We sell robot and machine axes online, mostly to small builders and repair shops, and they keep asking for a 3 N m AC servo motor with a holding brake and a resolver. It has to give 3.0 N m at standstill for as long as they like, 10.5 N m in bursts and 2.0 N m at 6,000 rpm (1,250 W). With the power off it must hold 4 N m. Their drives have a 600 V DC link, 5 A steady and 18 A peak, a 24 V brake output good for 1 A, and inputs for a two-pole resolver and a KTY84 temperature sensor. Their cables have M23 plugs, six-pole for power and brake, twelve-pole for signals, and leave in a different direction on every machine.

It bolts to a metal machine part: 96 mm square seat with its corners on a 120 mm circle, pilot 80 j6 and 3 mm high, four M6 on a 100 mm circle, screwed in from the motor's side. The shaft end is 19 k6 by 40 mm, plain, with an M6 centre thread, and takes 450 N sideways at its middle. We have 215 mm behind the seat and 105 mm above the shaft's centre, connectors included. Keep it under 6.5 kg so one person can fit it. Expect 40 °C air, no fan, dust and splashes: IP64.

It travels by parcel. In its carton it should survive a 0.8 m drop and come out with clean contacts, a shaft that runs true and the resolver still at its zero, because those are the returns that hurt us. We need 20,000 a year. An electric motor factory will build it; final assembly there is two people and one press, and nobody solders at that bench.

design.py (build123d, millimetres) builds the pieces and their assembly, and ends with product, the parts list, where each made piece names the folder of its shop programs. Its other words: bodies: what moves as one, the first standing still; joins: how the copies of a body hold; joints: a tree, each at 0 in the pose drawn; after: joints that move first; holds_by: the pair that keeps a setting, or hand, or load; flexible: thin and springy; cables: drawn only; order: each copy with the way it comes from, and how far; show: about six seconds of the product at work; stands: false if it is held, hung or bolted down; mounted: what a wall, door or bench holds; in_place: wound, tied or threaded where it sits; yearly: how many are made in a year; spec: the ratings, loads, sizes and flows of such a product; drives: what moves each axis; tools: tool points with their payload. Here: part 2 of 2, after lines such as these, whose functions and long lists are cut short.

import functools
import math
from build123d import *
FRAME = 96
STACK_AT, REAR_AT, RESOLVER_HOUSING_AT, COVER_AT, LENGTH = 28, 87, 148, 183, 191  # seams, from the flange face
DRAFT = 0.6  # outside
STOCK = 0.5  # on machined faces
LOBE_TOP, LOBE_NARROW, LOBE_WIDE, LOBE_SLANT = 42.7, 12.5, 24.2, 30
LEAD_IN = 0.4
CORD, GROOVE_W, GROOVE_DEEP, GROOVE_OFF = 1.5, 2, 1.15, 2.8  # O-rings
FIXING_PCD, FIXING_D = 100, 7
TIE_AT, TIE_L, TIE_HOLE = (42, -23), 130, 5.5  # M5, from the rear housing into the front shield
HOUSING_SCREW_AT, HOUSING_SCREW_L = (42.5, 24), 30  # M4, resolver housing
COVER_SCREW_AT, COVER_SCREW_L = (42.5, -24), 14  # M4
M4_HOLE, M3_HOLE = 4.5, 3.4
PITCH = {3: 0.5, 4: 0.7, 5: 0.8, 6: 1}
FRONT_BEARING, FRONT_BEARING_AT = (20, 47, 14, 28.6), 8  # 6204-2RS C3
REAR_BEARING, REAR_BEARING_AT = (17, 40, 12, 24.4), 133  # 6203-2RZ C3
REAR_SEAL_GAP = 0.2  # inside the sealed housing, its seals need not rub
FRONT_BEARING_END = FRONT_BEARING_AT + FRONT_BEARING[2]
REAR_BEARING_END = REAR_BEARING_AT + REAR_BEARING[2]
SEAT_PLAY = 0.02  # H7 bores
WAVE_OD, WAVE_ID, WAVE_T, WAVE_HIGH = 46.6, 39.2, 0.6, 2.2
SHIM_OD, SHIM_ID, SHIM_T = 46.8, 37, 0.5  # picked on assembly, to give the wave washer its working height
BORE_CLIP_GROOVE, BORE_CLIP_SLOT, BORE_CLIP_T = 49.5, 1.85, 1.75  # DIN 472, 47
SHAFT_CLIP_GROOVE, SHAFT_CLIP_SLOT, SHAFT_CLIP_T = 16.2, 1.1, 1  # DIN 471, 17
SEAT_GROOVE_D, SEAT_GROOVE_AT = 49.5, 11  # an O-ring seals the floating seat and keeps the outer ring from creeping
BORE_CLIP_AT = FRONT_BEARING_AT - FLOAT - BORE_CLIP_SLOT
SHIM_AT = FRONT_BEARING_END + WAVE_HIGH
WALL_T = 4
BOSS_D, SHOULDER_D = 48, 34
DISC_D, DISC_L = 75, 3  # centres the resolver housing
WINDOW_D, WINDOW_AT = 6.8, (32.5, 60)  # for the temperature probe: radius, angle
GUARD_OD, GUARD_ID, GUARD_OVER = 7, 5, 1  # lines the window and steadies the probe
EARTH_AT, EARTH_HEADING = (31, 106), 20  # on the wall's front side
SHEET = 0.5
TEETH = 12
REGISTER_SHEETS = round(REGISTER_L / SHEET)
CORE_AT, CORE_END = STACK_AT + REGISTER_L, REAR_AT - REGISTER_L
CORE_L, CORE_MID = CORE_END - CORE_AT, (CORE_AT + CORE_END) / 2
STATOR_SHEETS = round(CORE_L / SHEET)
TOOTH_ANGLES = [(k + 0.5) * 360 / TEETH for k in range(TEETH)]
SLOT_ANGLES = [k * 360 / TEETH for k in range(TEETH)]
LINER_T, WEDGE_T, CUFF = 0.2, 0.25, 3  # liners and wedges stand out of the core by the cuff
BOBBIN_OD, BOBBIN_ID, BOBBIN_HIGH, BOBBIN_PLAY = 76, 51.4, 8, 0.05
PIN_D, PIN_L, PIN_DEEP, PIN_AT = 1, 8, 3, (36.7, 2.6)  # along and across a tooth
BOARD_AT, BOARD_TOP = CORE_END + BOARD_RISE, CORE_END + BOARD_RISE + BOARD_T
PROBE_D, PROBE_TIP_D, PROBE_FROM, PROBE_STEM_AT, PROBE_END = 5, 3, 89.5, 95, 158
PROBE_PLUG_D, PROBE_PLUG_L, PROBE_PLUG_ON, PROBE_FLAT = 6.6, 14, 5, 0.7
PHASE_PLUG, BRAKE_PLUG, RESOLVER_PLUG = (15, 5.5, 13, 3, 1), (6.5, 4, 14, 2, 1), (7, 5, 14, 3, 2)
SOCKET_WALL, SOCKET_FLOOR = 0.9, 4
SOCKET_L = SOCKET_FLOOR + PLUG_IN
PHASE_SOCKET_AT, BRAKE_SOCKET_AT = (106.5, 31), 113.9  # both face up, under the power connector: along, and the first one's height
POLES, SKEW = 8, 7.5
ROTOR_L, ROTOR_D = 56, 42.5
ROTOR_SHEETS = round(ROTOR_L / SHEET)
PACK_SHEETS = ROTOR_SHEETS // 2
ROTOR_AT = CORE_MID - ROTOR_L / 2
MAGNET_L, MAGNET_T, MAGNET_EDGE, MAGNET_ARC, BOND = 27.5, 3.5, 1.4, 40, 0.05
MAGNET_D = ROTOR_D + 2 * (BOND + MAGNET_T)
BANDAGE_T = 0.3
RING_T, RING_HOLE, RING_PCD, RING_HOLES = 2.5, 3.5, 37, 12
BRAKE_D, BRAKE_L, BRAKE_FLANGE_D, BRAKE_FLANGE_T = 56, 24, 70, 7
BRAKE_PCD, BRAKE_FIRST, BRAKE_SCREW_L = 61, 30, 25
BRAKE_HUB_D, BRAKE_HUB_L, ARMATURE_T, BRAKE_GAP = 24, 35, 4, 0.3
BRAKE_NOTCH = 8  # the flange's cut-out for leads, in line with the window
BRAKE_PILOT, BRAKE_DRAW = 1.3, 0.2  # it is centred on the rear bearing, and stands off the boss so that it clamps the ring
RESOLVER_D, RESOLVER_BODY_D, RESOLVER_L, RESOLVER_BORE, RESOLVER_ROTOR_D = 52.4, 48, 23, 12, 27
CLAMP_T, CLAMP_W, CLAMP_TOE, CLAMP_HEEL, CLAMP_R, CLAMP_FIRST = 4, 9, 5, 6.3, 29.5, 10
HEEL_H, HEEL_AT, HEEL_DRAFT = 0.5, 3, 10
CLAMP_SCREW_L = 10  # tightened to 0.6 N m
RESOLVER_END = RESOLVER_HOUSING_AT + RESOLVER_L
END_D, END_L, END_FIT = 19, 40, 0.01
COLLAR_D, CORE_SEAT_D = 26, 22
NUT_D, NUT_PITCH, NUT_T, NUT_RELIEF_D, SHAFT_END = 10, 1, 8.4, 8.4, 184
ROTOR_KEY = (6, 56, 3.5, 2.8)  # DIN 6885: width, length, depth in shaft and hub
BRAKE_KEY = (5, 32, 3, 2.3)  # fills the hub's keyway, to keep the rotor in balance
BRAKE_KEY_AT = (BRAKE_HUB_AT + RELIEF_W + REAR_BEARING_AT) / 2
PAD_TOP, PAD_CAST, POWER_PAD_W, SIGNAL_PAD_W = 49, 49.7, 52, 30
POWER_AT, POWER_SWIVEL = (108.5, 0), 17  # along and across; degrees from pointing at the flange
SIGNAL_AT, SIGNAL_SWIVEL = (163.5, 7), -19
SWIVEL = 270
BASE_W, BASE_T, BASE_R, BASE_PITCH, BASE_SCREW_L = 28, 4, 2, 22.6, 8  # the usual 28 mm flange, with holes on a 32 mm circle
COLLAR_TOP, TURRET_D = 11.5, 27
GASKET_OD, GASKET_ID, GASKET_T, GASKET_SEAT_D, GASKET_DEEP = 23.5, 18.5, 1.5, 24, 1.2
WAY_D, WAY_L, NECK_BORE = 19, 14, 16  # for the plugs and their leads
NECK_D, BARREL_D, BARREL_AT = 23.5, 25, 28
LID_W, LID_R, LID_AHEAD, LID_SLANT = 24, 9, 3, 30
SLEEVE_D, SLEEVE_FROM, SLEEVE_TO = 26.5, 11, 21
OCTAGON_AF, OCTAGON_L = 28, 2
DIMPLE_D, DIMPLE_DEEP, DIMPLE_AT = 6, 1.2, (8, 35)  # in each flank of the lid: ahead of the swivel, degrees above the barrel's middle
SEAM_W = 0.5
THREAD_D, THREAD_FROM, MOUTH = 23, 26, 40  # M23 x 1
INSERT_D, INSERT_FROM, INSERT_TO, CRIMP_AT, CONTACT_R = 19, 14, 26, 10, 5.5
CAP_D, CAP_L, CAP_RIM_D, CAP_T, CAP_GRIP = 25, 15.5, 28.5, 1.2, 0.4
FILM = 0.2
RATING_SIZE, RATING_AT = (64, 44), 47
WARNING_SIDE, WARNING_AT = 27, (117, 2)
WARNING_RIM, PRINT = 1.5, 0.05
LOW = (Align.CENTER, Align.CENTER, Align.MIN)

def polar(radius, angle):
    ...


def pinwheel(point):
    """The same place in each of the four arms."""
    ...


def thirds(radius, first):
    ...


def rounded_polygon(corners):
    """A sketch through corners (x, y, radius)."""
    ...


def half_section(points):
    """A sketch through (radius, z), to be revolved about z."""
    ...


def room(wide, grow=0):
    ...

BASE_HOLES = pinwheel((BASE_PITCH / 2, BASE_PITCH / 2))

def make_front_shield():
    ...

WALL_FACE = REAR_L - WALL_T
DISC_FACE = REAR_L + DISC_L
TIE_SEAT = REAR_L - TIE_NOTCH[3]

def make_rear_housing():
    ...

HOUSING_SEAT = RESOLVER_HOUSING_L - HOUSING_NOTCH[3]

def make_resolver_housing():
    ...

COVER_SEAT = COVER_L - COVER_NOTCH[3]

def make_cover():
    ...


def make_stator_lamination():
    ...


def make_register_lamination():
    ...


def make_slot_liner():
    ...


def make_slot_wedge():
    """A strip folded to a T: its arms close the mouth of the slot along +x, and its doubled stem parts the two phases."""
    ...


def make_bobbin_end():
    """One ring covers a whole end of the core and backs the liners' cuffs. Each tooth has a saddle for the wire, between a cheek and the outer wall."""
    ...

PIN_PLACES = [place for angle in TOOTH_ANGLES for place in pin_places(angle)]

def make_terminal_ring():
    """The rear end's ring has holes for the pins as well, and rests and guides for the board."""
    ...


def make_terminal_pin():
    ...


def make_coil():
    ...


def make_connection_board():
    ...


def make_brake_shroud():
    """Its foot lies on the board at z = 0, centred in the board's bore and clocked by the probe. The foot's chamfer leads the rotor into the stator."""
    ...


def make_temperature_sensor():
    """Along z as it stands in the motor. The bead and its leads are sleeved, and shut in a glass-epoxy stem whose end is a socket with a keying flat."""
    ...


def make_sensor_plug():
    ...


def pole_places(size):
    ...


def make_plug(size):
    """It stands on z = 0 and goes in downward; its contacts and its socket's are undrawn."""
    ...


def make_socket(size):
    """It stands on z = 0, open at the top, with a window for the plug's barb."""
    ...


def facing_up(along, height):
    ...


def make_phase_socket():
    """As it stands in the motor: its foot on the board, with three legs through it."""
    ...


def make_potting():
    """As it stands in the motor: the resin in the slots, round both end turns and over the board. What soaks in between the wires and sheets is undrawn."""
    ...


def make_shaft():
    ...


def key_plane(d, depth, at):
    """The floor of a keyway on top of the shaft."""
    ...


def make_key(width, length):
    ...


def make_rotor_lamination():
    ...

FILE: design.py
def make_balancing_ring():
    with BuildPart() as ring:
        with BuildSketch():
            Circle(MAGNET_D / 2)
            Circle(CORE_SEAT_D / 2, mode=Mode.SUBTRACT)
            with PolarLocations(RING_PCD / 2, RING_HOLES):  # for balancing pins
                Circle(RING_HOLE / 2, mode=Mode.SUBTRACT)
        extrude(amount=RING_T)
    return ring.part


def make_magnet():
    seat, half = ROTOR_D / 2 + BOND, MAGNET_ARC / 2
    with BuildPart() as magnet:
        with BuildSketch():
            with BuildLine():
                ThreePointArc(polar(seat, -half), (seat, 0), polar(seat, half))
                Line(polar(seat, half), polar(seat + MAGNET_EDGE, half))
                ThreePointArc(polar(seat + MAGNET_EDGE, half), (seat + MAGNET_T, 0), polar(seat + MAGNET_EDGE, -half))
                Line(polar(seat + MAGNET_EDGE, -half), polar(seat, -half))
            make_face()
        extrude(amount=MAGNET_L, dir=(0, 0, 1))
    return magnet.part


def make_ring(outer, inner, length):
    with BuildPart() as ring:
        Cylinder(outer / 2, length, align=LOW)
        Cylinder(inner / 2, length, align=LOW, mode=Mode.SUBTRACT)
    return ring.part


def make_bearing_inner(size):
    return make_ring(size[3], size[0], size[2])


def make_bearing_outer(size, gap=0):
    """The outer ring with its two seals, whose lips rub on the inner ring or clear it by the gap."""
    _, outside, width, inner = size
    lip, cage, rim, r, c = inner / 2 + gap, inner / 2 + 1, outside / 2 - 3.5, outside / 2, 0.3
    side = [(cage, c + 1), (lip, c + 0.5), (lip, c), (rim, c), (rim, 0), (r - c, 0), (r, c)]
    with BuildPart() as ring:
        revolve(half_section(side + [(x, width - z) for x, z in reversed(side)]), Axis.Z)
    return ring.part


def wave(radius):
    rise = (WAVE_HIGH - WAVE_T) / 2
    return Edge.make_spline([(*polar(radius, a), rise + rise * math.cos(math.radians(3 * a))) for a in range(0, 360, 10)], periodic=True)


def make_wave_washer():
    with BuildPart() as washer:
        extrude(Face.make_surface_from_curves(wave(WAVE_ID / 2), wave(WAVE_OD / 2)), amount=WAVE_T, dir=(0, 0, 1))
    return washer.part


def make_bore_circlip():
    outer, lug, back, hole, gap = BORE_CLIP_GROOVE / 2, 6.4, 4.4, 2.5, 7.3
    reach, across = outer - lug + hole, gap / 2 + hole
    turn = math.degrees(math.asin(across / reach))
    with BuildPart() as ring:
        with BuildSketch():
            Circle(outer + back)
            with Locations((0, -0.2 * back)):
                Circle(outer - 0.8 * back, mode=Mode.SUBTRACT)
            with Locations(Rot(0, 0, turn) * Pos(-gap / 4, -outer)):
                Rectangle(2 * hole + gap / 2, 2 * lug)
            mirror(about=Plane.YZ)
            Circle(outer, mode=Mode.INTERSECT)
            Rectangle(gap, 2 * outer, align=(Align.CENTER, Align.MAX), mode=Mode.SUBTRACT)
            with Locations(polar(reach, turn - 90), polar(reach, -turn - 90)):
                Circle(hole / 2, mode=Mode.SUBTRACT)
        extrude(amount=BORE_CLIP_T)
    return ring.part


def make_shaft_circlip():
    inner, lug, back, hole, wide, gap = SHAFT_CLIP_GROOVE / 2, 3.8, 2.3, 1.7, 3.4, 3.3
    across = (gap + wide) / 2
    down = math.sqrt((inner + lug - hole) ** 2 - across**2)
    with BuildPart() as ring:
        with BuildSketch():
            with Locations((0, 0.2 * back)):
                Circle(inner + 0.8 * back)
            with Locations((-across, -0.6 * inner), (across, -0.6 * inner)):
                Rectangle(wide, inner + lug, align=(Align.CENTER, Align.MAX))
            Circle(inner + lug, mode=Mode.INTERSECT)
            Circle(inner, mode=Mode.SUBTRACT)
            Rectangle(gap, inner + 2 * lug, align=(Align.CENTER, Align.MAX), mode=Mode.SUBTRACT)
            with Locations((-across, -down), (across, -down)):
                Circle(hole / 2, mode=Mode.SUBTRACT)
        extrude(amount=SHAFT_CLIP_T)
    return ring.part


def make_brake_body():
    """Coil, magnet and poles. The floor of its centring recess, at z = 0, clamps the rear bearing's outer ring."""
    bore, r, flange, pilot = BRAKE_HUB_D / 2 + 0.5, BRAKE_D / 2, BRAKE_FLANGE_D / 2, (REAR_BEARING[1] + SEAT_PLAY) / 2
    with BuildPart() as body:
        revolve(half_section([(bore, -BRAKE_L), (r - 9, -BRAKE_L), (r - 9, 1 - BRAKE_L), (r - 4, 1 - BRAKE_L), (r - 4, -BRAKE_L), (r, -BRAKE_L), (r, -BRAKE_FLANGE_T),
                              (flange, -BRAKE_FLANGE_T), (flange, BRAKE_PILOT), (pilot, BRAKE_PILOT), (pilot, 0), (SHOULDER_D / 2, 0), (SHOULDER_D / 2, -1), (bore, -1)]), Axis.Z)
        with Locations(*thirds(BRAKE_PCD / 2, BRAKE_FIRST)):
            Cylinder(4 / 2, 2 * BRAKE_FLANGE_T, mode=Mode.SUBTRACT)
        with BuildSketch():
            with Locations(Rot(0, 0, WINDOW_AT[1]) * Pos(flange + 0.5, 0)):
                SlotOverall(2 * (flange - r), BRAKE_NOTCH)
        extrude(amount=BRAKE_FLANGE_T, both=True, mode=Mode.SUBTRACT)
    return body.part


def make_brake_hub():
    """Hub, flat spring and armature, without current: the armature lies on the poles, and the gap is behind it."""
    bore, tube, r = REAR_BEARING[0] / 2 + SEAT_PLAY, BRAKE_HUB_D / 2, BRAKE_D / 2
    back = -BRAKE_L - ARMATURE_T
    flange = back - BRAKE_GAP
    with BuildPart() as hub:
        revolve(half_section([(bore + LEAD_IN, -BRAKE_HUB_L), (tube + 3, -BRAKE_HUB_L), (tube + 3, flange - ARMATURE_T), (r, flange - ARMATURE_T), (r, flange), (r - 8, flange), (r - 8, back),
                              (r, back), (r, -BRAKE_L), (tube, -BRAKE_L), (tube, 0), (bore, 0), (bore, LEAD_IN - BRAKE_HUB_L)]), Axis.Z)
        Box(BRAKE_KEY[0], REAR_BEARING[0] / 2 + BRAKE_KEY[3], BRAKE_HUB_L, align=(Align.CENTER, Align.MIN, Align.MAX), mode=Mode.SUBTRACT)
    return hub.part


def make_resolver_stator():
    bore, body, r, flange = RESOLVER_ROTOR_D / 2 + 0.4, RESOLVER_BODY_D / 2, RESOLVER_D / 2, DISC_L + HEEL_H
    with BuildPart() as stator:
        revolve(half_section([(bore, 1), (body - 3, 1), (body - 3, 0), (r - LEAD_IN, 0), (r, LEAD_IN), (r, flange), (body, flange), (body, RESOLVER_L),
                              (body - 2, RESOLVER_L), (body - 2, RESOLVER_L - 2), (bore, RESOLVER_L - 2)]), Axis.Z)
    return stator.part


def make_resolver_rotor():
    bore, sleeve, r = RESOLVER_BORE / 2, REAR_BEARING[0] / 2, RESOLVER_ROTOR_D / 2
    with BuildPart() as rotor:
        revolve(half_section([(bore, 0), (sleeve, 0), (sleeve, 1), (r, 1), (r, RESOLVER_L - 2), (sleeve, RESOLVER_L - 2), (sleeve, RESOLVER_L), (bore, RESOLVER_L)]), Axis.Z)
    return rotor.part


def clamp_outline():
    half = CLAMP_W / 2
    return rounded_polygon([(-CLAMP_TOE, -half, 1), (CLAMP_HEEL, -half, 3), (CLAMP_HEEL, half, 3), (-CLAMP_TOE, half, 1)])


def make_resolver_clamp():
    """Its toe bears on the resolver's flange and its raised heel on the housing."""
    with BuildPart() as clamp:
        extrude(clamp_outline(), amount=CLAMP_T + HEEL_H)
        with BuildSketch(Plane.XZ):
            Polygon((-CLAMP_TOE - 1, CLAMP_T), (HEEL_AT, CLAMP_T), (HEEL_AT + math.tan(math.radians(HEEL_DRAFT)), CLAMP_T + 1), (-CLAMP_TOE - 1, CLAMP_T + 1), align=None)
        extrude(amount=CLAMP_W, both=True, mode=Mode.SUBTRACT)
        Hole(M3_HOLE / 2)
    return clamp.part


def make_nut():
    """With its locking collar."""
    flats, collar = 16 / 2, 3
    with BuildPart() as nut:
        with BuildSketch():
            RegularPolygon(flats, 6, major_radius=False)
        extrude(amount=NUT_T + collar)
        revolve(half_section([(NUT_D / 2, 0), (flats, 0), (flats + 1.3, 1), (flats + 1.3, NUT_T - 1), (flats, NUT_T), (flats - 0.5, NUT_T), (flats - 0.5, NUT_T + collar - 1),
                              (flats - 1.6, NUT_T + collar), (NUT_D / 2, NUT_T + collar)]), Axis.Z, mode=Mode.INTERSECT)
    return nut.part


def make_screw(d, length, head, high, key):
    """A socket screw: the head stands on z = 0 and the shank points down."""
    with BuildPart() as screw:
        revolve(half_section([(0, -length), (0.38 * d, -length), (d / 2, 0.12 * d - length), (d / 2, 0), (head / 2, 0), (head / 2, 0.9 * high), (head / 2 - 0.1 * high, high), (0, high)]), Axis.Z)
        with BuildSketch(Plane.XY.offset(high)):
            RegularPolygon(key / 2, 6, major_radius=False)
        extrude(amount=-0.55 * high, mode=Mode.SUBTRACT)
    return screw.part


LUG_T, LUG_REACH, LUG_TUBE = 0.8, 12, 3.2  # DIN 46234
LOCK_WASHER = (7, 4.6, 1.2)  # DIN 7980, M4, pressed flat


def make_earth_terminal():
    palm, barrel = 8, 5
    with BuildPart() as lug:
        with BuildSketch():
            Circle(palm / 2)
            Rectangle(LUG_REACH - barrel + 0.5, LUG_TUBE - 0.6, align=(Align.MIN, Align.CENTER))
            Circle(4.3 / 2, mode=Mode.SUBTRACT)
        extrude(amount=LUG_T)
        with BuildSketch(Plane.YZ.offset(LUG_REACH)):
            with Locations((0, LUG_TUBE / 2)):
                Circle(LUG_TUBE / 2)
                Circle(LUG_TUBE / 2 - LUG_T, mode=Mode.SUBTRACT)
        extrude(amount=-barrel)
    return lug.part


def make_lobed_o_ring(wide):
    """A round ring, laid into its groove."""
    line = room(wide, GROOVE_OFF).wire()
    with BuildPart() as ring:
        with BuildSketch(Plane(line @ 0, z_dir=line % 0)):
            Circle(CORD / 2)
        sweep(path=line)
    return ring.part


def make_round_o_ring(middle):
    with BuildPart() as ring:
        Torus(middle / 2, CORD / 2)
    return ring.part


def make_connector_gasket():
    return make_ring(GASKET_OD, GASKET_ID, GASKET_T)


STUB_D, STUB_AT = 19, 2  # the elbow's journal in the base


def make_connector_base():
    with BuildPart() as base:
        with BuildSketch():
            RectangleRounded(BASE_W, BASE_W, BASE_R)
        extrude(amount=BASE_T)
        with BuildSketch(Plane.XY.offset(BASE_T)):
            RectangleRounded(BASE_W, BASE_W, 9)
        with BuildSketch(Plane.XY.offset(COLLAR_TOP - 2.5)):
            RectangleRounded(TURRET_D - 1, TURRET_D - 1, TURRET_D / 2 - 0.6)
        loft(ruled=True)
        revolve(half_section([(0, COLLAR_TOP - 2.5), (TURRET_D / 2, COLLAR_TOP - 2.5), (TURRET_D / 2, COLLAR_TOP - 0.8), (TURRET_D / 2 - 0.8, COLLAR_TOP), (0, COLLAR_TOP)]), Axis.Z)
        revolve(half_section([(0, 0), (NECK_BORE / 2, 0), (NECK_BORE / 2, STUB_AT), (STUB_D / 2, STUB_AT), (STUB_D / 2, COLLAR_TOP), (0, COLLAR_TOP)]), Axis.Z, mode=Mode.SUBTRACT)
        with Locations(*pinwheel((BASE_PITCH / 2, BASE_PITCH / 2, BASE_T))):
            Hole(M3_HOLE / 2)
            Cylinder(3.2, COLLAR_TOP, align=LOW, mode=Mode.SUBTRACT)
    return base.part


def barrel_section(points):
    """A sketch through (radius, distance ahead of the swivel), to be revolved about the barrel, which points along -x."""
    with BuildSketch(Plane.XZ) as shape:
        Polygon(*[(-ahead, BARREL_AT + r) for r, ahead in points], align=None)
    return shape.sketch


BARREL_AXIS = Axis((0, 0, BARREL_AT), (1, 0, 0))


def make_connector_elbow():
    r, sleeve, thread, bore = BARREL_D / 2, SLEEVE_D / 2, THREAD_D / 2, INSERT_D / 2
    neck, stub, top, lid = NECK_D / 2, STUB_D / 2 - 0.03, BARREL_AT + r + 0.2, LID_W / 2
    with BuildPart() as elbow:
        revolve(half_section([(0, STUB_AT), (stub, STUB_AT), (stub, COLLAR_TOP), (neck, COLLAR_TOP), (neck, BARREL_AT + 2), (0, BARREL_AT + 2)]), Axis.Z)
        revolve(barrel_section([(0, 0), (neck - 0.5, 0), (r, 4), (r, SLEEVE_FROM - 1), (sleeve, SLEEVE_FROM), (sleeve, SLEEVE_TO), (thread, SLEEVE_TO), (thread, THREAD_FROM - 1),
                                (r, THREAD_FROM - 1), (r, THREAD_FROM), (thread, THREAD_FROM), (thread, MOUTH - 0.6), (thread - 0.6, MOUTH), (0, MOUTH)]), BARREL_AXIS)
        with BuildSketch(Plane.YZ.offset(-SLEEVE_TO)):
            with Locations((0, BARREL_AT)):
                RegularPolygon(OCTAGON_AF / 2, 8, major_radius=False, rotation=22.5)
        extrude(amount=OCTAGON_L)
        with BuildSketch(Plane.XZ):  # catches of the lid
            with Locations((4 - SLEEVE_FROM, BARREL_AT - 2)):
                SlotOverall(9, 3.5, rotation=90)
        extrude(amount=r + 0.4, both=True)
        with BuildPart() as hood:  # the lid over the bend, down to its slanting seam
            extrude(rounded_polygon([(-LID_AHEAD, -lid, 0), (lid, -lid, LID_R), (lid, lid, LID_R), (-LID_AHEAD, lid, 0)]), amount=top, dir=(0, 0, 1))
            fillet(hood.edges().group_by(Axis.Z)[-1].sort_by(Axis.X)[1:], 2)
            split(bisect_by=Plane(Location((0, 0, BARREL_AT), (0, LID_SLANT, 0))), keep=Keep.TOP)
        with Locations(*[Pos(OCTAGON_L - SLEEVE_TO, side * sleeve, BARREL_AT) for side in (-1, 1)]):  # the lid's seam along the barrel
            Box(SLEEVE_TO - OCTAGON_L - SLEEVE_FROM + 1, 2 * SEAM_W, SEAM_W, align=(Align.MIN, Align.CENTER, Align.CENTER), mode=Mode.SUBTRACT)
        with Locations(*[Pos(-DIMPLE_AT[0], 0, BARREL_AT) * Rot(side * (90 - DIMPLE_AT[1]), 0, 0) * Pos(0, 0, r - DIMPLE_DEEP) for side in (-1, 1)]):
            Cylinder(DIMPLE_D / 2, 2 * DIMPLE_DEEP, align=LOW, mode=Mode.SUBTRACT)
        revolve(barrel_section([(0, 0), (bore, 0), (bore, INSERT_TO), (bore + 0.7, INSERT_TO), (bore + 0.7, MOUTH), (0, MOUTH)]), BARREL_AXIS, mode=Mode.SUBTRACT)
        Cylinder(NECK_BORE / 2, BARREL_AT + bore - 1, align=LOW, mode=Mode.SUBTRACT)
    return elbow.part


def make_connector_ring():
    """The rubber ring that keeps the plug's nut from shaking loose."""
    with BuildPart() as ring:
        with BuildSketch(Plane.XZ):
            with Locations((-(SLEEVE_TO + THREAD_FROM - 1) / 2, BARREL_AT + THREAD_D / 2)):
                RectangleRounded(THREAD_FROM - 1 - SLEEVE_TO, 2.4, 1, align=(Align.CENTER, Align.MIN))
        revolve(axis=BARREL_AXIS)
    return ring.part


def contact_places(count):
    """Across and up from the barrel's middle: six in a ring, or nine round three."""
    if count == 6:
        return [polar(CONTACT_R, 60 * k) for k in range(6)]
    return [polar(CONTACT_R + 0.7, 40 * k + 10) for k in range(9)] + thirds(2.2, 90)


def make_connector_insert(count, pin):
    with BuildPart() as insert:
        with BuildSketch(Plane.YZ.offset(-INSERT_TO)):
            with Locations((0, BARREL_AT)):
                Circle(INSERT_D / 2)
        extrude(amount=INSERT_TO - INSERT_FROM)
        with BuildSketch(Plane.YZ.offset(3 - MOUTH)):
            with Locations(*[(y, BARREL_AT + z) for y, z in contact_places(count)]):
                Circle(pin / 2)
        extrude(amount=MOUTH - 3 - CRIMP_AT)
    return insert.part


def make_cap():
    """Its open end stands on z = 0."""
    grip, r, rim = (THREAD_D - CAP_GRIP) / 2, CAP_D / 2, CAP_RIM_D / 2
    with BuildPart() as cap:
        revolve(half_section([(grip + LEAD_IN, 0), (r, 0), (r, CAP_L - 2.5), (rim, CAP_L - CAP_T), (rim, CAP_L), (r - 0.5, CAP_L), (r - 1, CAP_L - 0.4), (0, CAP_L - 0.4),
                              (0, MOUTH - THREAD_FROM), (grip, MOUTH - THREAD_FROM), (grip, LEAD_IN)]), Axis.Z)
    return cap.part


def rating_corners():
    return [(x * RATING_SIZE[0] / 2, y * RATING_SIZE[1] / 2, 2) for x, y in pinwheel((1, 1))]


def warning_corners(rim=0):
    return [(*corner, 1) for corner in thirds(WARNING_SIDE / math.sqrt(3) - 2 * rim, 90)]


def make_label(corners):
    with BuildPart() as label:
        extrude(rounded_polygon(corners), amount=FILM)
    return label.part


def make_warning_sign():
    """Hot surface: a yellow print that leaves the label's black film bare as a rim, a bar and three waves above it."""
    wave_line = [(0.6 * math.sin(math.pi * k / 6), 5.5 * k / 12 - 2) for k in range(13)]
    with BuildPart() as sign:
        with BuildSketch():
            add(rounded_polygon(warning_corners(WARNING_RIM)))
            with Locations((0, -3.8)):
                Rectangle(11, 1.2, mode=Mode.SUBTRACT)
            with Locations((-3, 0), (0, 0), (3, 0)):
                Polygon(*[(x + 0.5, y) for x, y in wave_line], *[(x - 0.5, y) for x, y in reversed(wave_line)], align=None, mode=Mode.SUBTRACT)
        extrude(amount=PRINT)
    return sign.part


# Places in the product: the shaft lies along x
AXIS_Z = FRAME / 2
MOTOR = Pos(0, 0, AXIS_Z) * Plane.YZ.location
FORWARD = Rot(0, 180, 0)  # turned over about the upright


def on_axis(along, angle=0):
    return MOTOR * Pos(0, 0, along) * Rot(0, 0, angle)


def off_axis(place, along):
    return MOTOR * Pos(place[0], place[1], along)


def connector(at, swivel=0):
    return Pos(at[0], at[1], AXIS_Z + PAD_TOP) * Rot(0, 0, swivel)


POWER, SIGNAL = connector(POWER_AT, POWER_SWIVEL), connector(SIGNAL_AT, SIGNAL_SWIVEL)
CAP_SEAT = Pos(-THREAD_FROM, 0, BARREL_AT) * Rot(0, -90, 0)
EARTH = off_axis(polar(*EARTH_AT), REAR_AT + WALL_FACE) * Rot(0, 0, EARTH_HEADING) * Rot(180, 0, 0)
PHASE_SOCKET, BRAKE_SOCKET = MOTOR * facing_up(*PHASE_SOCKET_AT), MOTOR * facing_up(BRAKE_SOCKET_AT, BRAKE_D / 2)
RESOLVER_SOCKET = off_axis((0, RESOLVER_BODY_D / 2 + SOCKET_WALL + RESOLVER_PLUG[1] / 2), RESOLVER_END - SOCKET_L) * Rot(0, 0, 180)
SENSOR_PLUG = off_axis(polar(*WINDOW_AT), PROBE_END - PROBE_PLUG_ON)
PLUGGED = Pos(0, 0, SOCKET_FLOOR)
SIDE_IN = (WARNING_AT[0] - REAR_AT + STOCK) * math.tan(math.radians(DRAFT))
WARNING = Pos(WARNING_AT[0], SIDE_IN - FRAME / 2, AXIS_Z + WARNING_AT[1]) * Rot(0, 0, DRAFT) * Rot(90, 0, 0)
MAGNET_ANGLES = [360 / POLES * k + side * SKEW / 2 for side in (1, -1) for k in range(POLES)]

if __name__ == "__main__":
    stator_lamination, register_lamination, rotor_lamination = make_stator_lamination(), make_register_lamination(), make_rotor_lamination()
    slot_liner, slot_wedge, terminal_pin, coil = make_slot_liner(), make_slot_wedge(), make_terminal_pin(), make_coil()
    magnet, balancing_ring = make_magnet(), make_balancing_ring()
    stack_o_ring, clamp, gasket, cap = make_lobed_o_ring(True), make_resolver_clamp(), make_connector_gasket(), make_cap()
    base, elbow, connector_ring = make_connector_base(), make_connector_elbow(), make_connector_ring()
    tie_screw, housing_screw = make_screw(5, TIE_L, 8.5, 5, 4), make_screw(4, HOUSING_SCREW_L, 7, 4, 3)
    cover_screw, brake_screw = make_screw(4, COVER_SCREW_L, 7, 4, 3), make_screw(4, BRAKE_SCREW_L, 7, 4, 3)
    clamp_screw, base_screw = make_screw(3, CLAMP_SCREW_L, 5.5, 3, 2.5), make_screw(3, BASE_SCREW_L, 5.5, 3, 2.5)
    sunk = GROOVE_DEEP / 2  # an O-ring's middle, below its joint face
    assembly = Compound(children=[
        on_axis(0) * make_front_shield(),  # Front shield-1
        on_axis(REAR_AT) * make_rear_housing(),  # Rear housing-1
        on_axis(RESOLVER_HOUSING_AT) * make_resolver_housing(),  # Resolver housing-1
        on_axis(COVER_AT) * make_cover(),  # Cover-1
        *[on_axis(at + k * SHEET) * register_lamination for at in (STACK_AT, CORE_END) for k in range(REGISTER_SHEETS)],  # Register lamination
        *[on_axis(CORE_AT + k * SHEET) * stator_lamination for k in range(STATOR_SHEETS)],  # Stator lamination
        on_axis(CORE_AT) * Rot(180, 0, 0) * make_bobbin_end(),  # Bobbin end-1
        on_axis(CORE_END) * make_terminal_ring(),  # Terminal ring-1
        *[off_axis(place, CORE_END + BOBBIN_HIGH - PIN_DEEP) * terminal_pin for place in PIN_PLACES],  # Terminal pin
        *[on_axis(CORE_AT - CUFF, angle) * slot_liner for angle in SLOT_ANGLES],  # Slot liner
        *[on_axis(CORE_MID, angle) * coil for angle in TOOTH_ANGLES],  # Coil
        *[on_axis(CORE_AT - CUFF, angle) * slot_wedge for angle in SLOT_ANGLES],  # Slot wedge
        on_axis(BOARD_AT) * make_connection_board(),  # Connection board-1
        on_axis(0) * make_phase_socket(),  # Phase socket-1
        on_axis(BOARD_TOP) * make_brake_shroud(),  # Brake shroud-1
        off_axis(polar(*WINDOW_AT), 0) * make_temperature_sensor(),  # Temperature sensor-1
        on_axis(0) * make_potting(),  # Potting-1
        on_axis(0) * make_shaft(),  # Shaft-1
        MOTOR * key_plane(CORE_SEAT_D, ROTOR_KEY[2], CORE_MID).location * make_key(*ROTOR_KEY[:2]),  # Rotor key-1
        *[on_axis(ROTOR_AT + k * SHEET) * rotor_lamination for k in range(PACK_SHEETS)],  # Rotor lamination
        *[on_axis(CORE_MID + (k + 1) * SHEET) * FORWARD * rotor_lamination for k in range(PACK_SHEETS)],  # Rotor lamination
        *[on_axis(at) * balancing_ring for at in (ROTOR_AT - RING_T, ROTOR_AT + ROTOR_L)],  # Balancing ring
        *[on_axis(CORE_MID - MAGNET_L if k < POLES else CORE_MID, angle) * magnet for k, angle in enumerate(MAGNET_ANGLES)],  # Magnet
        on_axis(ROTOR_AT - RING_T) * make_ring(MAGNET_D + 2 * BANDAGE_T, MAGNET_D + 0.04, ROTOR_L + 2 * RING_T),  # Bandage-1
        on_axis(FRONT_BEARING_AT) * make_bearing_inner(FRONT_BEARING),  # Front bearing inner-1
        on_axis(FRONT_BEARING_AT) * make_bearing_outer(FRONT_BEARING),  # Front bearing outer-1
        on_axis(SEAT_GROOVE_AT + GROOVE_W / 2) * make_round_o_ring((FRONT_BEARING[1] + SEAT_GROOVE_D) / 2),  # Bearing O-ring-1
        on_axis(FRONT_BEARING_END) * make_wave_washer(),  # Wave washer-1
        on_axis(SHIM_AT) * make_ring(SHIM_OD, SHIM_ID, SHIM_T),  # Shim-1
        on_axis(BORE_CLIP_AT, -90) * make_bore_circlip(),  # Bore circlip-1
        MOTOR * key_plane(REAR_BEARING[0], BRAKE_KEY[2], BRAKE_KEY_AT).location * make_key(*BRAKE_KEY[:2]),  # Brake key-1
        on_axis(REAR_BEARING_AT) * make_brake_body(),  # Brake body-1
        on_axis(REAR_BEARING_AT) * make_brake_hub(),  # Brake hub-1
        BRAKE_SOCKET * make_socket(BRAKE_PLUG),  # Brake socket-1
        *[off_axis(place, REAR_AT + DISC_FACE) * brake_screw for place in thirds(BRAKE_PCD / 2, BRAKE_FIRST)],  # Brake screw
        on_axis(REAR_BEARING_AT) * make_bearing_inner(REAR_BEARING),  # Rear bearing inner-1
        on_axis(REAR_BEARING_AT) * make_bearing_outer(REAR_BEARING, REAR_SEAL_GAP),  # Rear bearing outer-1
        on_axis(REAR_BEARING_END) * make_shaft_circlip(),  # Shaft circlip-1
        on_axis(RESOLVER_HOUSING_AT) * make_resolver_stator(),  # Resolver stator-1
        on_axis(RESOLVER_HOUSING_AT) * make_resolver_rotor(),  # Resolver rotor-1
        RESOLVER_SOCKET * make_socket(RESOLVER_PLUG),  # Resolver socket-1
        on_axis(RESOLVER_END) * make_nut(),  # Resolver nut-1
        *[on_axis(REAR_AT + DISC_FACE + HEEL_H + CLAMP_T, CLAMP_FIRST + 120 * k) * Pos(CLAMP_R, 0) * Rot(180, 0, 0) * clamp for k in range(3)],  # Resolver clamp
        *[off_axis(place, REAR_AT + DISC_FACE + HEEL_H + CLAMP_T) * clamp_screw for place in thirds(CLAMP_R, CLAMP_FIRST)],  # Clamp screw
        EARTH * make_earth_terminal(),  # Earth terminal-1
        EARTH * Pos(0, 0, LUG_T) * make_ring(*LOCK_WASHER),  # Earth washer-1
        EARTH * Pos(0, 0, LUG_T + LOCK_WASHER[2]) * make_screw(4, 8, 7, 4, 3),  # Earth screw-1
        off_axis(polar(*WINDOW_AT), REAR_AT + WALL_FACE - GUARD_OVER) * make_ring(GUARD_OD, GUARD_ID, WALL_T + DISC_L + 2 * GUARD_OVER),  # Lead guard-1
        *[on_axis(at) * stack_o_ring for at in (STACK_AT - sunk, REAR_AT + sunk)],  # Stack O-ring
        on_axis(RESOLVER_HOUSING_AT + sunk) * make_round_o_ring(DISC_D + CORD),  # Housing O-ring-1
        on_axis(COVER_AT + sunk) * make_lobed_o_ring(False),  # Cover O-ring-1
        *[off_axis(place, REAR_AT + TIE_SEAT) * tie_screw for place in pinwheel(TIE_AT)],  # Tie screw
        *[off_axis(place, RESOLVER_HOUSING_AT + HOUSING_SEAT) * housing_screw for place in pinwheel(HOUSING_SCREW_AT)],  # Housing screw
        *[off_axis(place, COVER_AT + COVER_SEAT) * cover_screw for place in pinwheel(COVER_SCREW_AT)],  # Cover screw
        PHASE_SOCKET * PLUGGED * make_plug(PHASE_PLUG),  # Phase plug-1
        BRAKE_SOCKET * PLUGGED * make_plug(BRAKE_PLUG),  # Brake plug-1
        RESOLVER_SOCKET * PLUGGED * make_plug(RESOLVER_PLUG),  # Resolver plug-1
        SENSOR_PLUG * make_sensor_plug(),  # Sensor plug-1
        *[connector(at) * Pos(0, 0, -GASKET_DEEP) * gasket for at in (POWER_AT, SIGNAL_AT)],  # Connector gasket
        connector(POWER_AT) * base,  # Power connector base-1
        POWER * elbow,  # Power connector elbow-1
        POWER * connector_ring,  # Power connector ring-1
        POWER * make_connector_insert(6, 2),  # Power connector insert-1
        connector(SIGNAL_AT) * base,  # Signal connector base-1
        SIGNAL * elbow,  # Signal connector elbow-1
        SIGNAL * connector_ring,  # Signal connector ring-1
        SIGNAL * make_connector_insert(12, 1),  # Signal connector insert-1
        *[connector(at) * Pos(*place, BASE_T) * base_screw for at in (POWER_AT, SIGNAL_AT) for place in BASE_HOLES],  # Connector screw
        *[place * CAP_SEAT * cap for place in (POWER, SIGNAL)],  # Cap
        Pos(RATING_AT, 0, FRAME) * make_label(rating_corners()),  # Rating label-1
        WARNING * make_label(warning_corners()),  # Warning label-1
        WARNING * Pos(0, 0, FILM) * make_warning_sign(),  # Warning sign-1
    ])

REARWARD, FRONTWARD, UP = [1, 0, 0], [-1, 0, 0], [0, 0, 1]
POWER_WIRE, BRAKE_WIRE, SIGNAL_WIRE = 1.6, 1.3, 0.9  # 0.75, 0.34 and 0.14 mm2


def copies(name, first, last=None):
    """Copies 1 to first, or first to last."""
    return [f"{name}-{k}" for k in (range(first, last + 1) if last else range(1, first + 1))]


def point(along, place):
    """A place across and above the shaft's axis, so far behind the flange face."""
    return [along, place[0], AXIS_Z + place[1]]


def under(seat, contact):
    """Where the lead of a contact rises into its connector: along, across."""
    return tuple((seat * Pos(0.85 * contact[1], contact[0])).position)[:2]


def lead(d, colour, way, body, seat, contact):
    """A lead along its way through the frame, up the connector's neck and into the crimp of its contact."""
    along, across = under(seat, contact)
    bend = CRIMP_AT + 0.85 * contact[1]
    end = seat * Pos(-CRIMP_AT, contact[0], BARREL_AT + contact[1])
    return {"d": d, "finish": f"{colour} plastic", "through": [
        *[["frame", at, heading] for at, heading in way],
        [body, [along, across, end.position.Z - bend], UP],
        [body, list(end.position), list(-end.x_axis.direction)]]}


def pole_ends(socket, size):
    """Where the leads leave the plug in that socket."""
    return [list((socket * PLUGGED * Pos(*place, size[2])).position) for place in pole_places(size)]


def looped(start, contact, rise):
    """From a plug that points to the rear, in a loop of spare length up and forward to the signal connector's way."""
    along, across = under(SIGNAL, contact)
    x, y, z = start
    return [(start, REARWARD), ([x + rise / 2, y, z + rise / 2], UP), ([x, (y + across) / 2, z + rise], FRONTWARD), (point(along, (across, PAD_TOP - 3)), UP)]


POWER_CONTACTS, SIGNAL_CONTACTS = contact_places(6), contact_places(12)
EARTH_END = EARTH * Pos(LUG_REACH - 1, 0, LUG_TUBE / 2)
EARTH_WAY = [(list(EARTH_END.position), list(EARTH_END.x_axis.direction)),  # then forward over the brake's flange, and up beside its plug
             (point(REAR_BEARING_AT + 3, (7, BRAKE_FLANGE_D / 2 + 2)), FRONTWARD),
             (point(BRAKE_SOCKET_AT + 4, (6, BRAKE_FLANGE_D / 2 + 2)), FRONTWARD),
             (point(BRAKE_SOCKET_AT - 2, (5.5, LOBE_TOP)), UP)]
SENSOR_ENDS = [list((SENSOR_PLUG * Pos(side, 0, PROBE_PLUG_L)).position) for side in (-1, 1)]
STACK = copies("Register lamination", REGISTER_SHEETS) + copies("Stator lamination", STATOR_SHEETS) + copies("Register lamination", REGISTER_SHEETS + 1, 2 * REGISTER_SHEETS)
ROTOR_STACK = copies("Rotor lamination", ROTOR_SHEETS)
PACKS = [ROTOR_STACK[:PACK_SHEETS], ROTOR_STACK[PACK_SHEETS:][::-1]]  # each from its pegs to its pits
MAGNETS, COILS, PINS = copies("Magnet", 2 * POLES), copies("Coil", TEETH), copies("Terminal pin", 2 * TEETH)
LINERS, WEDGES = copies("Slot liner", TEETH), copies("Slot wedge", TEETH)
POTTED = [*LINERS, *COILS, *WEDGES, "Bobbin end-1", "Terminal ring-1", "Connection board-1", "Phase socket-1", "Brake shroud-1", "Temperature sensor-1"]
POWER_HEAD = ["Power connector elbow-1", "Power connector ring-1", "Power connector insert-1"]
SIGNAL_HEAD = ["Signal connector elbow-1", "Signal connector ring-1", "Signal connector insert-1"]
LOCKED = [("Tie screw", 4, "Front shield-1"), ("Brake screw", 3, "Brake body-1"), ("Clamp screw", 3, "Rear housing-1"),
          ("Housing screw", 4, "Rear housing-1"), ("Cover screw", 4, "Resolver housing-1")]
POWER_UNIT = "M23 angled rotatable power receptacle, 6 poles, 630 V 28 A"
SIGNAL_UNIT = "M23 angled rotatable signal receptacle, 12 poles, 150 V 7 A"
BRAKE_UNIT = "permanent-magnet holding brake 4 N m at 125 C, 24 V 12 W, bore 17, with keyed socket"
RESOLVER_UNIT = "frameless resolver size 21, two poles, 7 V 10 kHz, ratio 0.5, with keyed socket"
FRONT_BEARING_UNIT = "deep-groove ball bearing 6204-2RS C3, 20 x 47 x 14, sealed with FKM lips, greased for life with polyurea grease for 160 C"
REAR_BEARING_UNIT = "deep-groove ball bearing 6203-2RZ C3, 17 x 40 x 12, sealed with non-contact FKM lips, greased for life with polyurea grease for 160 C"
WARNING_UNIT = f"self-adhesive warning label, hot surface, ISO 7010 W017, {WARNING_SIDE} mm, yellow print on black PET"


def put(names, way, travel):
    return {"put": names if isinstance(names, list) else [names], "from": way, "travel": travel}


product = {
    "name": "AC servo motor 3 N m, 6000 rpm, with holding brake and resolver",
    "yearly": 20000,
    "pieces": {
        # The welded stack is painted as one, so its laminations take paint on their rims only; the masked flange face stays bright
        "Front shield": {"folder": "front_shield", "material": "aluminium A380", "finish": "#292a29 paint", "inside": "aluminium"},
        "Rear housing": {"folder": "rear_housing", "material": "aluminium A380", "finish": "#292a29 paint"},
        "Resolver housing": {"folder": "resolver_housing", "material": "aluminium A380", "finish": "#292a29 paint"},
        "Cover": {"folder": "cover", "material": "aluminium A380", "finish": "#292a29 paint"},
        "Register lamination": {"folder": "register_lamination", "material": "electrical steel M400-50A", "finish": "#292a29 paint"},
        "Stator lamination": {"folder": "stator_lamination", "material": "electrical steel M400-50A", "finish": "#292a29 paint"},
        "Bobbin end": {"folder": "bobbin_end", "material": "PPS-GF40", "finish": "beige plastic"},
        "Terminal ring": {"folder": "terminal_ring", "material": "PPS-GF40", "finish": "beige plastic"},
        "Terminal pin": {"bought": "solder pin 1 x 8 with knurled press-in foot, tinned bronze", "material": "phosphor bronze", "finish": "tin", "grams": 0.05},
        "Slot liner": {"bought": "slot liner of aramid laminate 0.2, class F, cut and creased", "material": "aramid paper", "finish": "ivory plastic", "grams": 0.4},
        "Coil": {"bought": "enamelled copper wire 0.67 mm, class F, 40 turns wound on the tooth", "material": "copper", "finish": "copper", "grams": 19.5},
        "Slot wedge": {"bought": "slot closure and phase separator of aramid laminate 0.25, class F, cut and folded", "material": "aramid paper", "finish": "ivory plastic", "grams": 0.4},
        "Connection board": {"folder": "connection_board", "material": "FR4", "finish": "green"},
        "Phase socket": {"bought": "keyed right-angle header, raised, 3 poles, 5 mm pitch, 630 V 16 A", "material": "PA46, tinned brass contacts", "finish": "white plastic", "grams": 2.5},
        "Brake shroud": {"folder": "brake_shroud", "material": "PPS-GF40", "finish": "beige plastic"},
        "Temperature sensor": {"bought": "KTY84-130 temperature probe, double insulated (PTFE sleeve in a closed glass-epoxy stem, each tested at 4 kV), with keyed 2-pole socket",
                               "material": "glass fibre and epoxy", "finish": "#c9b56a plastic", "grams": 2.2},
        "Potting": {"bought": "filled epoxy potting resin, class F, 0.8 W/mK, 20 kV/mm", "material": "epoxy resin", "finish": "#7a3b22 plastic", "grams": 85},
        "Shaft": {"folder": "shaft", "material": "steel C45", "finish": "bright steel"},
        "Rotor key": {"bought": "parallel key DIN6885 A 6 x 6 x 56, steel C45", "material": "steel C45", "finish": "bright steel", "grams": 15.4},
        "Rotor lamination": {"folder": "rotor_lamination", "material": "electrical steel M400-50A", "finish": "steel"},
        "Balancing ring": {"folder": "balancing_ring", "material": "brass C260", "finish": "brass"},
        "Magnet": {"bought": "sintered NdFeB arc magnet N42UH, 27.5 x 15.5 x 3.5", "material": "neodymium", "finish": "nickel", "grams": 9},
        "Bandage": {"bought": "glass tape in epoxy, wound on 0.3 thick", "material": "glass fibre and epoxy", "finish": "#c9b56a plastic", "grams": 5},
        "Front bearing inner": {"bought": FRONT_BEARING_UNIT, "material": "bearing steel 100Cr6", "finish": "bright steel", "grams": 31},
        "Front bearing outer": {"bought": FRONT_BEARING_UNIT, "material": "bearing steel 100Cr6", "finish": "blackened steel", "grams": 75},
        "Bearing O-ring": {"bought": "O-ring FKM 47 x 1.5", "material": "rubber FKM", "finish": "black rubber", "grams": 0.5},
        "Wave washer": {"bought": "wave spring washer for bearing 6204, 46.6 x 39.2 x 0.6, 90 N", "material": "spring steel", "finish": "bright steel", "grams": 2.3, "flexible": True},
        "Shim": {"bought": "shim ring 37 x 47 x 0.5, steel, DIN 988", "material": "spring steel", "finish": "blackened steel", "grams": 2.5},
        "Bore circlip": {"bought": "bore circlip DIN 472 47 x 1.75, groove 49.5 x 1.85", "material": "spring steel", "finish": "blackened spring steel", "grams": 6.5},
        "Brake key": {"bought": "parallel key DIN6885 A 5 x 5 x 32, steel C45", "material": "steel C45", "finish": "bright steel", "grams": 6},
        "Brake body": {"bought": BRAKE_UNIT, "material": "steel, copper, magnet", "finish": "zinc steel", "grams": 370,
                       "threads": [{"male": False, "d": 4, "pitch": PITCH[4], "from": [*place, BRAKE_PILOT], "to": [*place, -BRAKE_FLANGE_T]} for place in thirds(BRAKE_PCD / 2, BRAKE_FIRST)]},
        "Brake hub": {"bought": BRAKE_UNIT, "material": "steel", "finish": "steel", "grams": 170},
        "Brake socket": {"bought": BRAKE_UNIT, "material": "PA46, tinned brass contacts", "finish": "white plastic", "grams": 0.6},
        "Brake screw": {"bought": f"ISO4762 M4x{BRAKE_SCREW_L}"},
        "Rear bearing inner": {"bought": REAR_BEARING_UNIT, "material": "bearing steel 100Cr6", "finish": "bright steel", "grams": 19},
        "Rear bearing outer": {"bought": REAR_BEARING_UNIT, "material": "bearing steel 100Cr6", "finish": "bright steel", "grams": 46},
        "Shaft circlip": {"bought": "shaft circlip DIN 471 17 x 1, groove 16.2 x 1.1", "material": "spring steel", "finish": "blackened spring steel", "grams": 0.8},
        "Resolver stator": {"bought": RESOLVER_UNIT, "material": "iron, copper", "finish": "aluminium", "grams": 130},
        "Resolver rotor": {"bought": RESOLVER_UNIT, "material": "iron, copper", "finish": "steel", "grams": 60},
        "Resolver socket": {"bought": RESOLVER_UNIT, "material": "PA46, gilded brass contacts", "finish": "white plastic", "grams": 0.8},
        "Resolver nut": {"bought": "ISO10511 M10x1"},
        "Resolver clamp": {"folder": "resolver_clamp", "material": "sintered steel", "finish": "blackened steel"},
        "Clamp screw": {"bought": f"ISO4762 M3x{CLAMP_SCREW_L}"},
        "Earth terminal": {"bought": "bare crimp ring terminal DIN 46234 4-1, 0.5 to 1 mm2, M4", "material": "copper, tinned", "finish": "tin", "grams": 0.6},
        "Earth washer": {"bought": "spring lock washer M4, DIN 7980, square section, 4.1 x 7 x 1.2", "material": "zinc steel", "finish": "zinc steel", "grams": 0.2},
        "Earth screw": {"bought": "ISO4762 M4x8"},
        "Lead guard": {"bought": "silicone sleeving 5 x 7, cut to 9", "material": "silicone", "finish": "black rubber", "grams": 0.2},
        "Stack O-ring": {"bought": "O-ring FKM 95 x 1.5", "material": "rubber FKM", "finish": "black rubber", "grams": 1},
        "Housing O-ring": {"bought": "O-ring FKM 75 x 1.5", "material": "rubber FKM", "finish": "black rubber", "grams": 0.8},
        "Cover O-ring": {"bought": "O-ring FKM 90 x 1.5", "material": "rubber FKM", "finish": "black rubber", "grams": 0.9},
        "Tie screw": {"bought": f"long socket-head tie screw M5 x {TIE_L}, class 8.8", "material": "steel", "finish": "blackened steel", "grams": 22,
                      "threads": [{"male": True, "d": 5, "pitch": PITCH[5], "from": [0, 0, 22 - TIE_L], "to": [0, 0, -TIE_L]}]},
        "Housing screw": {"bought": f"ISO4762 M4x{HOUSING_SCREW_L}", "finish": "blackened steel"},
        "Cover screw": {"bought": f"ISO4762 M4x{COVER_SCREW_L}", "finish": "blackened steel"},
        "Phase plug": {"bought": "keyed latching crimp plug, 3 poles, 5 mm pitch, 630 V 16 A", "material": "PA46, tinned brass contacts", "finish": "white plastic", "grams": 1.8},
        "Brake plug": {"bought": "keyed latching crimp plug, 2 poles, 250 V 5 A", "material": "PA46, tinned brass contacts", "finish": "white plastic", "grams": 0.6},
        "Resolver plug": {"bought": "keyed latching crimp plug, 6 poles, 100 V 2 A", "material": "PA46, gilded brass contacts", "finish": "white plastic", "grams": 0.8},
        "Sensor plug": {"bought": "keyed round push-on plug, 2 poles, 60 V 1 A", "material": "PA46, gilded brass contacts", "finish": "black plastic", "grams": 0.6},
        "Connector gasket": {"folder": "connector_gasket", "material": "rubber FKM", "finish": "black rubber"},
        "Power connector base": {"bought": POWER_UNIT, "material": "zinc", "finish": "nickel", "grams": 20},
        "Power connector elbow": {"bought": POWER_UNIT, "material": "zinc", "finish": "nickel", "grams": 65},
        "Power connector ring": {"bought": POWER_UNIT, "material": "rubber FKM", "finish": "black rubber", "grams": 1},
        "Power connector insert": {"bought": POWER_UNIT, "material": "PA66, gilded brass contacts", "finish": "orange plastic", "grams": 9},
        "Signal connector base": {"bought": SIGNAL_UNIT, "material": "zinc", "finish": "nickel", "grams": 20},
        "Signal connector elbow": {"bought": SIGNAL_UNIT, "material": "zinc", "finish": "nickel", "grams": 65},
        "Signal connector ring": {"bought": SIGNAL_UNIT, "material": "rubber FKM", "finish": "black rubber", "grams": 1},
        "Signal connector insert": {"bought": SIGNAL_UNIT, "material": "PA66, gilded brass contacts", "finish": "green plastic", "grams": 7},
        "Connector screw": {"bought": f"ISO4762 M3x{BASE_SCREW_L}", "finish": "blackened steel"},
        "Cap": {"bought": "protective push-on cap for M23", "material": "LDPE", "finish": "#e03a52 plastic", "grams": 2, "flexible": True},
        "Rating label": {"folder": "rating_label", "material": "PET", "finish": "white plastic"},
        "Warning label": {"bought": WARNING_UNIT, "material": "PET", "finish": "black plastic", "grams": 0.08},
        "Warning sign": {"bought": WARNING_UNIT, "material": "PET", "finish": "#f2c84b plastic", "grams": 0.01},
    },
    "bodies": {
        "frame": ["Rear housing-1"],
        "rotor": ["Shaft-1", "Rotor key-1", *ROTOR_STACK, *copies("Balancing ring", 2), *MAGNETS, "Bandage-1", "Front bearing inner-1", "Brake key-1", "Brake hub-1",
                  "Rear bearing inner-1", "Shaft circlip-1", "Resolver rotor-1", "Resolver nut-1"],
        "power connector": [*POWER_HEAD, "Cap-1"],
        "signal connector": [*SIGNAL_HEAD, "Cap-2"],
    },
    "joins": [
        *[[a, b, "weld"] for a, b in zip(STACK, STACK[1:])],  # four laser seams from end to end, flush in the corner hollows and under the paint
        *[["Bobbin end-1", sheet, "press"] for sheet in copies("Stator lamination", 5)],
        *[["Terminal ring-1", sheet, "press"] for sheet in copies("Stator lamination", STATOR_SHEETS - 4, STATOR_SHEETS)],
        *[[pin, "Terminal ring-1", "press"] for pin in PINS],
        *[[pin, COILS[k // 2], "solder"] for k, pin in enumerate(PINS)],
        *[[name, "Connection board-1", "solder"] for name in (*PINS, "Phase socket-1")],
        *[[name, "Potting-1", "glue"] for name in POTTED],
        *[[a, b, "press"] for pack in PACKS for a, b in zip(pack, pack[1:])],  # interlocked in the die
        *[[sheet, "Shaft-1", "glue"] for sheet in ROTOR_STACK],  # retaining compound for 180 C
        *[[ring, "Shaft-1", "press"] for ring in copies("Balancing ring", 2)],
        # A magnet is bonded to every lamination under it, and the bandage to the magnets as well as the rings
        *[[name, f"Rotor lamination-{sheet}", "glue"] for k, name in enumerate(MAGNETS) for sheet in ((8, 22) if k < POLES else (63, 77))],
        *[["Bandage-1", ring, "glue"] for ring in copies("Balancing ring", 2)],
        ["Front bearing inner-1", "Shaft-1", "press"],
        ["Rear bearing inner-1", "Shaft-1", "press"],
        ["Bore circlip-1", "Front shield-1", "snap"],
        ["Shaft circlip-1", "Shaft-1", "snap"],
        ["Lead guard-1", "Rear housing-1", "press"],
        *[[f"{name} plug-1", f"{name} socket-1", "snap"] for name in ("Phase", "Brake", "Resolver")],
        ["Sensor plug-1", "Temperature sensor-1", "press"],
        *[[screw, thread, "glue"] for name, count, thread in LOCKED for screw in copies(name, count)],  # thread-locking adhesive
        *[[screw, "Rear housing-1" if k < 4 else "Resolver housing-1", "glue"] for k, screw in enumerate(copies("Connector screw", 8))],
        ["Cap-1", "Power connector elbow-1", "press"],
        ["Cap-2", "Signal connector elbow-1", "press"],
        *[["Rating label-1", sheet, "glue"] for sheet in STACK[5:90:12]],  # it sticks to the paint over its whole length, on the front shield too
        ["Warning label-1", "Rear housing-1", "glue"],
        ["Warning sign-1", "Warning label-1", "glue"],  # printed on
    ],
    "joints": [
        # The brake is drawn closed; its armature lifts by the gap before the shaft turns
        {"name": "shaft", "type": "hinge", "on": "frame", "moves": "rotor", "at": point(FRONT_BEARING_AT + FRONT_BEARING[2] / 2, (0, 0)), "axis": REARWARD},
        # Each connector swivels 270 degrees by hand, against friction and between stops of its own
        {"name": "signal swivel", "type": "hinge", "on": "frame", "moves": "signal connector", "at": list(SIGNAL.position), "axis": UP, "range": [-SWIVEL, 0],
         "holds_by": ["Signal connector base-1", "Signal connector elbow-1"]},
        {"name": "power swivel", "type": "hinge", "on": "frame", "moves": "power connector", "at": list(POWER.position), "axis": UP, "range": [-SWIVEL / 2, SWIVEL / 2],
         "after": {"signal swivel": -90}, "holds_by": ["Power connector base-1", "Power connector elbow-1"]},
    ],
    # All coils drive all magnets; rated is the hot motor's stall torque, which falls to 2.0 N m at 6000 rpm
    "drives": [{"joint": "shaft", "by": ["Coil-1", "Magnet-1"], "rated": 3.0, "peak": 10.5, "speed": 6000 * 6, "brake": True}],
    "tools": [{"on": "Shaft-1", "at": point(-END_L / 2, (0, 0)), "payload_kg": 45}],  # no payload, but the 450 N that the shaft end bears radially
    # Supply and signals, all from the drive in its cabinet, which also has the fuses, the overcurrent trip and the stop circuit:
    #   U, V, W: inverter on a 600 V DC link, 4.4 A at stall, 16 A peak once the magnets are proven hot at 18 A; power connector, three leads, phase plug, connection board, four coils a phase in star
    #   earth: power connector, one unbroken lead to its own screw in the rear housing; the stack's ground end faces, clamped bare on the castings, and its welds bond every sheet
    #   brake: 24 V DC, 0.5 A, from the drive's brake output; power connector, two leads, brake plug
    #   resolver: 7 V, 10 kHz, 50 mA excitation, with sine and cosine back to the drive's resolver input; signal connector, six leads, resolver plug
    #   temperature sensor: 2 mA from the drive's sensor input; signal connector, two leads, sensor plug; no signal lead lies in the winding's room
    # Each connector comes with its leads and plugs crimped on; the spare length for plugging and swivelling lies in its neck
    "cables": [
        *[lead(POWER_WIRE, colour, [(start, UP)], "power connector", POWER, POWER_CONTACTS[k])
          for colour, start, k in zip(("grey", "brown", "black"), pole_ends(PHASE_SOCKET, PHASE_PLUG), (4, 5, 0))],
        lead(POWER_WIRE, "green", EARTH_WAY, "power connector", POWER, POWER_CONTACTS[1]),
        *[lead(BRAKE_WIRE, colour, [(start, UP)], "power connector", POWER, POWER_CONTACTS[k])
          for colour, start, k in zip(("blue", "red"), pole_ends(BRAKE_SOCKET, BRAKE_PLUG), (3, 2))],
        *[lead(SIGNAL_WIRE, colour, looped(start, SIGNAL_CONTACTS[k], rise), "signal connector", SIGNAL, SIGNAL_CONTACTS[k])
          for colour, start, k, rise in zip(("red", "black", "yellow", "blue", "white", "orange"), pole_ends(RESOLVER_SOCKET, RESOLVER_PLUG), (11, 10, 5, 1, 2, 3), 3 * [6] + 3 * [11])],
        *[lead(SIGNAL_WIRE, colour, looped(start, SIGNAL_CONTACTS[k], 7), "signal connector", SIGNAL, SIGNAL_CONTACTS[k])
          for colour, start, k in zip(("brown", "white"), SENSOR_ENDS, (7, 8))],
    ],
    "order": [
        {"group": "terminal ring", "steps": [{"put": ["Terminal ring-1"]}, put(PINS, REARWARD, 8)]},
        {"group": "board", "steps": [{"put": ["Connection board-1"]}, put("Phase socket-1", REARWARD, 5)]},
        {"group": "stator", "steps": [
            # Stacked on a mandrel in the bore and pins in the tie holes, gauged under pressure to within 0.25 by a sheet more or less, welded, ground and painted
            {"put": STACK[:1]},
            *[put(sheet, REARWARD, 5) for sheet in STACK[1:]],
            put("Bobbin end-1", FRONTWARD, 10),
            put("@terminal ring", REARWARD, 10),
            put(LINERS, FRONTWARD, 70),
            {"put": COILS, "in_place": "wound"},
            put(WEDGES, FRONTWARD, 70),
            put("@board", REARWARD, 10),
            put("Brake shroud-1", REARWARD, 18),
            put("Temperature sensor-1", REARWARD, 25),
            {"put": ["Potting-1"], "in_place": "poured"}]},  # under vacuum, between a mandrel and two cups, and cured at 130 C
        *[{"group": name, "steps": [{"put": pack[:1]}, *[put(sheet, way, 2) for sheet in pack[1:]]]}  # stacked in the die
          for name, pack, way in zip(("front pack", "rear pack"), PACKS, (REARWARD, FRONTWARD))],
        {"group": "rotor", "steps": [
            {"put": ["Shaft-1"]},
            put("Balancing ring-1", REARWARD, 161),
            put("Rotor key-1", UP, 25),
            put("@front pack", REARWARD, 158),
            put("@rear pack", REARWARD, 130),
            put("Balancing ring-2", REARWARD, 102),
            *[put(name, [0, *polar(1, angle)], 10) for name, angle in zip(MAGNETS, MAGNET_ANGLES)],
            {"put": ["Bandage-1"], "in_place": "wound"},
            put("Brake key-1", UP, 25),
            put(["Brake body-1", "Brake hub-1", "Brake socket-1"], REARWARD, 91),
            put(["Rear bearing inner-1", "Rear bearing outer-1"], REARWARD, 56),
            put("Shaft circlip-1", REARWARD, 42)]},
        {"group": "front end", "steps": [
            {"put": ["Front shield-1"]},
            put("Shim-1", FRONTWARD, 32),
            put("Wave washer-1", FRONTWARD, 32),
            put("Bearing O-ring-1", FRONTWARD, 20),
            put(["Front bearing inner-1", "Front bearing outer-1"], FRONTWARD, 30),
            put("Bore circlip-1", FRONTWARD, 15),
            put("Stack O-ring-1", REARWARD, 6),
            put("@stator", REARWARD, 15)]},
        {"group": "rear end", "steps": [
            {"put": ["Rear housing-1"]},
            # The earth terminal is dropped through the power connector's way and screwed down in the empty housing; the connector waits beside its pad
            put("Earth terminal-1", FRONTWARD, 65),
            put("Earth washer-1", FRONTWARD, 65),
            put("Earth screw-1", FRONTWARD, 70),
            put("Stack O-ring-2", FRONTWARD, 6)]},
        # The rotor stands in the press, in a hollow anvil that grips the resolver's seat and bears on the shaft's shoulder there: no balls carry the force
        {"put": ["@rotor"]},
        # The front end runs on the jig's rails. The shaft end, in a guide sleeve of 19.95, is 7 into the front bearing before the first magnet reaches the iron,
        # so the rotor is held at both ends all the way; a ram presses on the inner ring, and the probe passes the brake's cut-out
        put("@front end", FRONTWARD, 200),
        # The jig takes the flange and the shaft end and turns over; the rear end slides over the rear bearing and the probe, and the brake is clocked by a guide pin in one of its threads
        put("@rear end", REARWARD, 106),
        put(copies("Tie screw", 4), REARWARD, 178),
        put(copies("Brake screw", 3), REARWARD, 61),
        put("Lead guard-1", REARWARD, 20),
        put(["Resolver stator-1", "Resolver rotor-1", "Resolver socket-1"], REARWARD, 40),
        put("Resolver nut-1", REARWARD, 16),
        put(copies("Resolver clamp", 3), REARWARD, 36),
        put(copies("Clamp screw", 3), REARWARD, 42),
        put("Housing O-ring-1", REARWARD, 40),
        put("Resolver housing-1", REARWARD, 40),
        put(copies("Housing screw", 4), REARWARD, 45),
        put(copies("Connector gasket", 2), UP, 10),
        put("Phase plug-1", UP, 20),
        put("Brake plug-1", UP, 20),
        put(["Resolver plug-1", "Sensor plug-1"], REARWARD, 35),  # dropped through the signal connector's way, and pushed home from the open rear
        put(["Power connector base-1", "Signal connector base-1"], UP, 10),
        put(copies("Connector screw", 8), UP, 20),
        put(SIGNAL_HEAD, UP, 15),
        put("Cap-2", list(-SIGNAL.x_axis.direction), 20),
        put(POWER_HEAD, UP, 45),
        put("Cap-1", list(-POWER.x_axis.direction), 20),
        {"group": "cover", "steps": [{"put": ["Cover-1"]}, put("Cover O-ring-1", FRONTWARD, 6)]},
        put("@cover", REARWARD, 10),
        put(copies("Cover screw", 4), REARWARD, 18),
        put("Rating label-1", UP, 8),  # after testing
        put(["Warning label-1", "Warning sign-1"], [0, -1, 0], 8),
    ],
    "show": [
        {"move": {"signal swivel": -160}, "seconds": 1},
        {"move": {"power swivel": 73}, "seconds": 0.8},
        {"move": {"shaft": 1080}, "seconds": 2},
        {"move": {"shaft": 720}, "seconds": 1},
        {"move": {"power swivel": 0}, "seconds": 0.6},
        {"move": {"signal swivel": 0}, "seconds": 0.8},
    ],
    "spec": {
        # The length leaves out the cover's screw heads, volts is the drive's DC link and no mains, and watts is what the shaft gives
        "size": [END_L + LENGTH, FRAME, None], "grams": 5800, "volts": 600, "watts": 1250, "ip": 64,
        "mates": [["Front shield-1", f"PCD {FIXING_PCD}"]],
        "loads": [{"on": "Shaft-1", "newtons": 450, "way": [0, 0, -1], "at": point(-END_L / 2, (0, 0))}, {"joint": "shaft", "newton_metres": 10.5}],
    },
    "stands": False,
    "mounted": ["Front shield-1"],
}
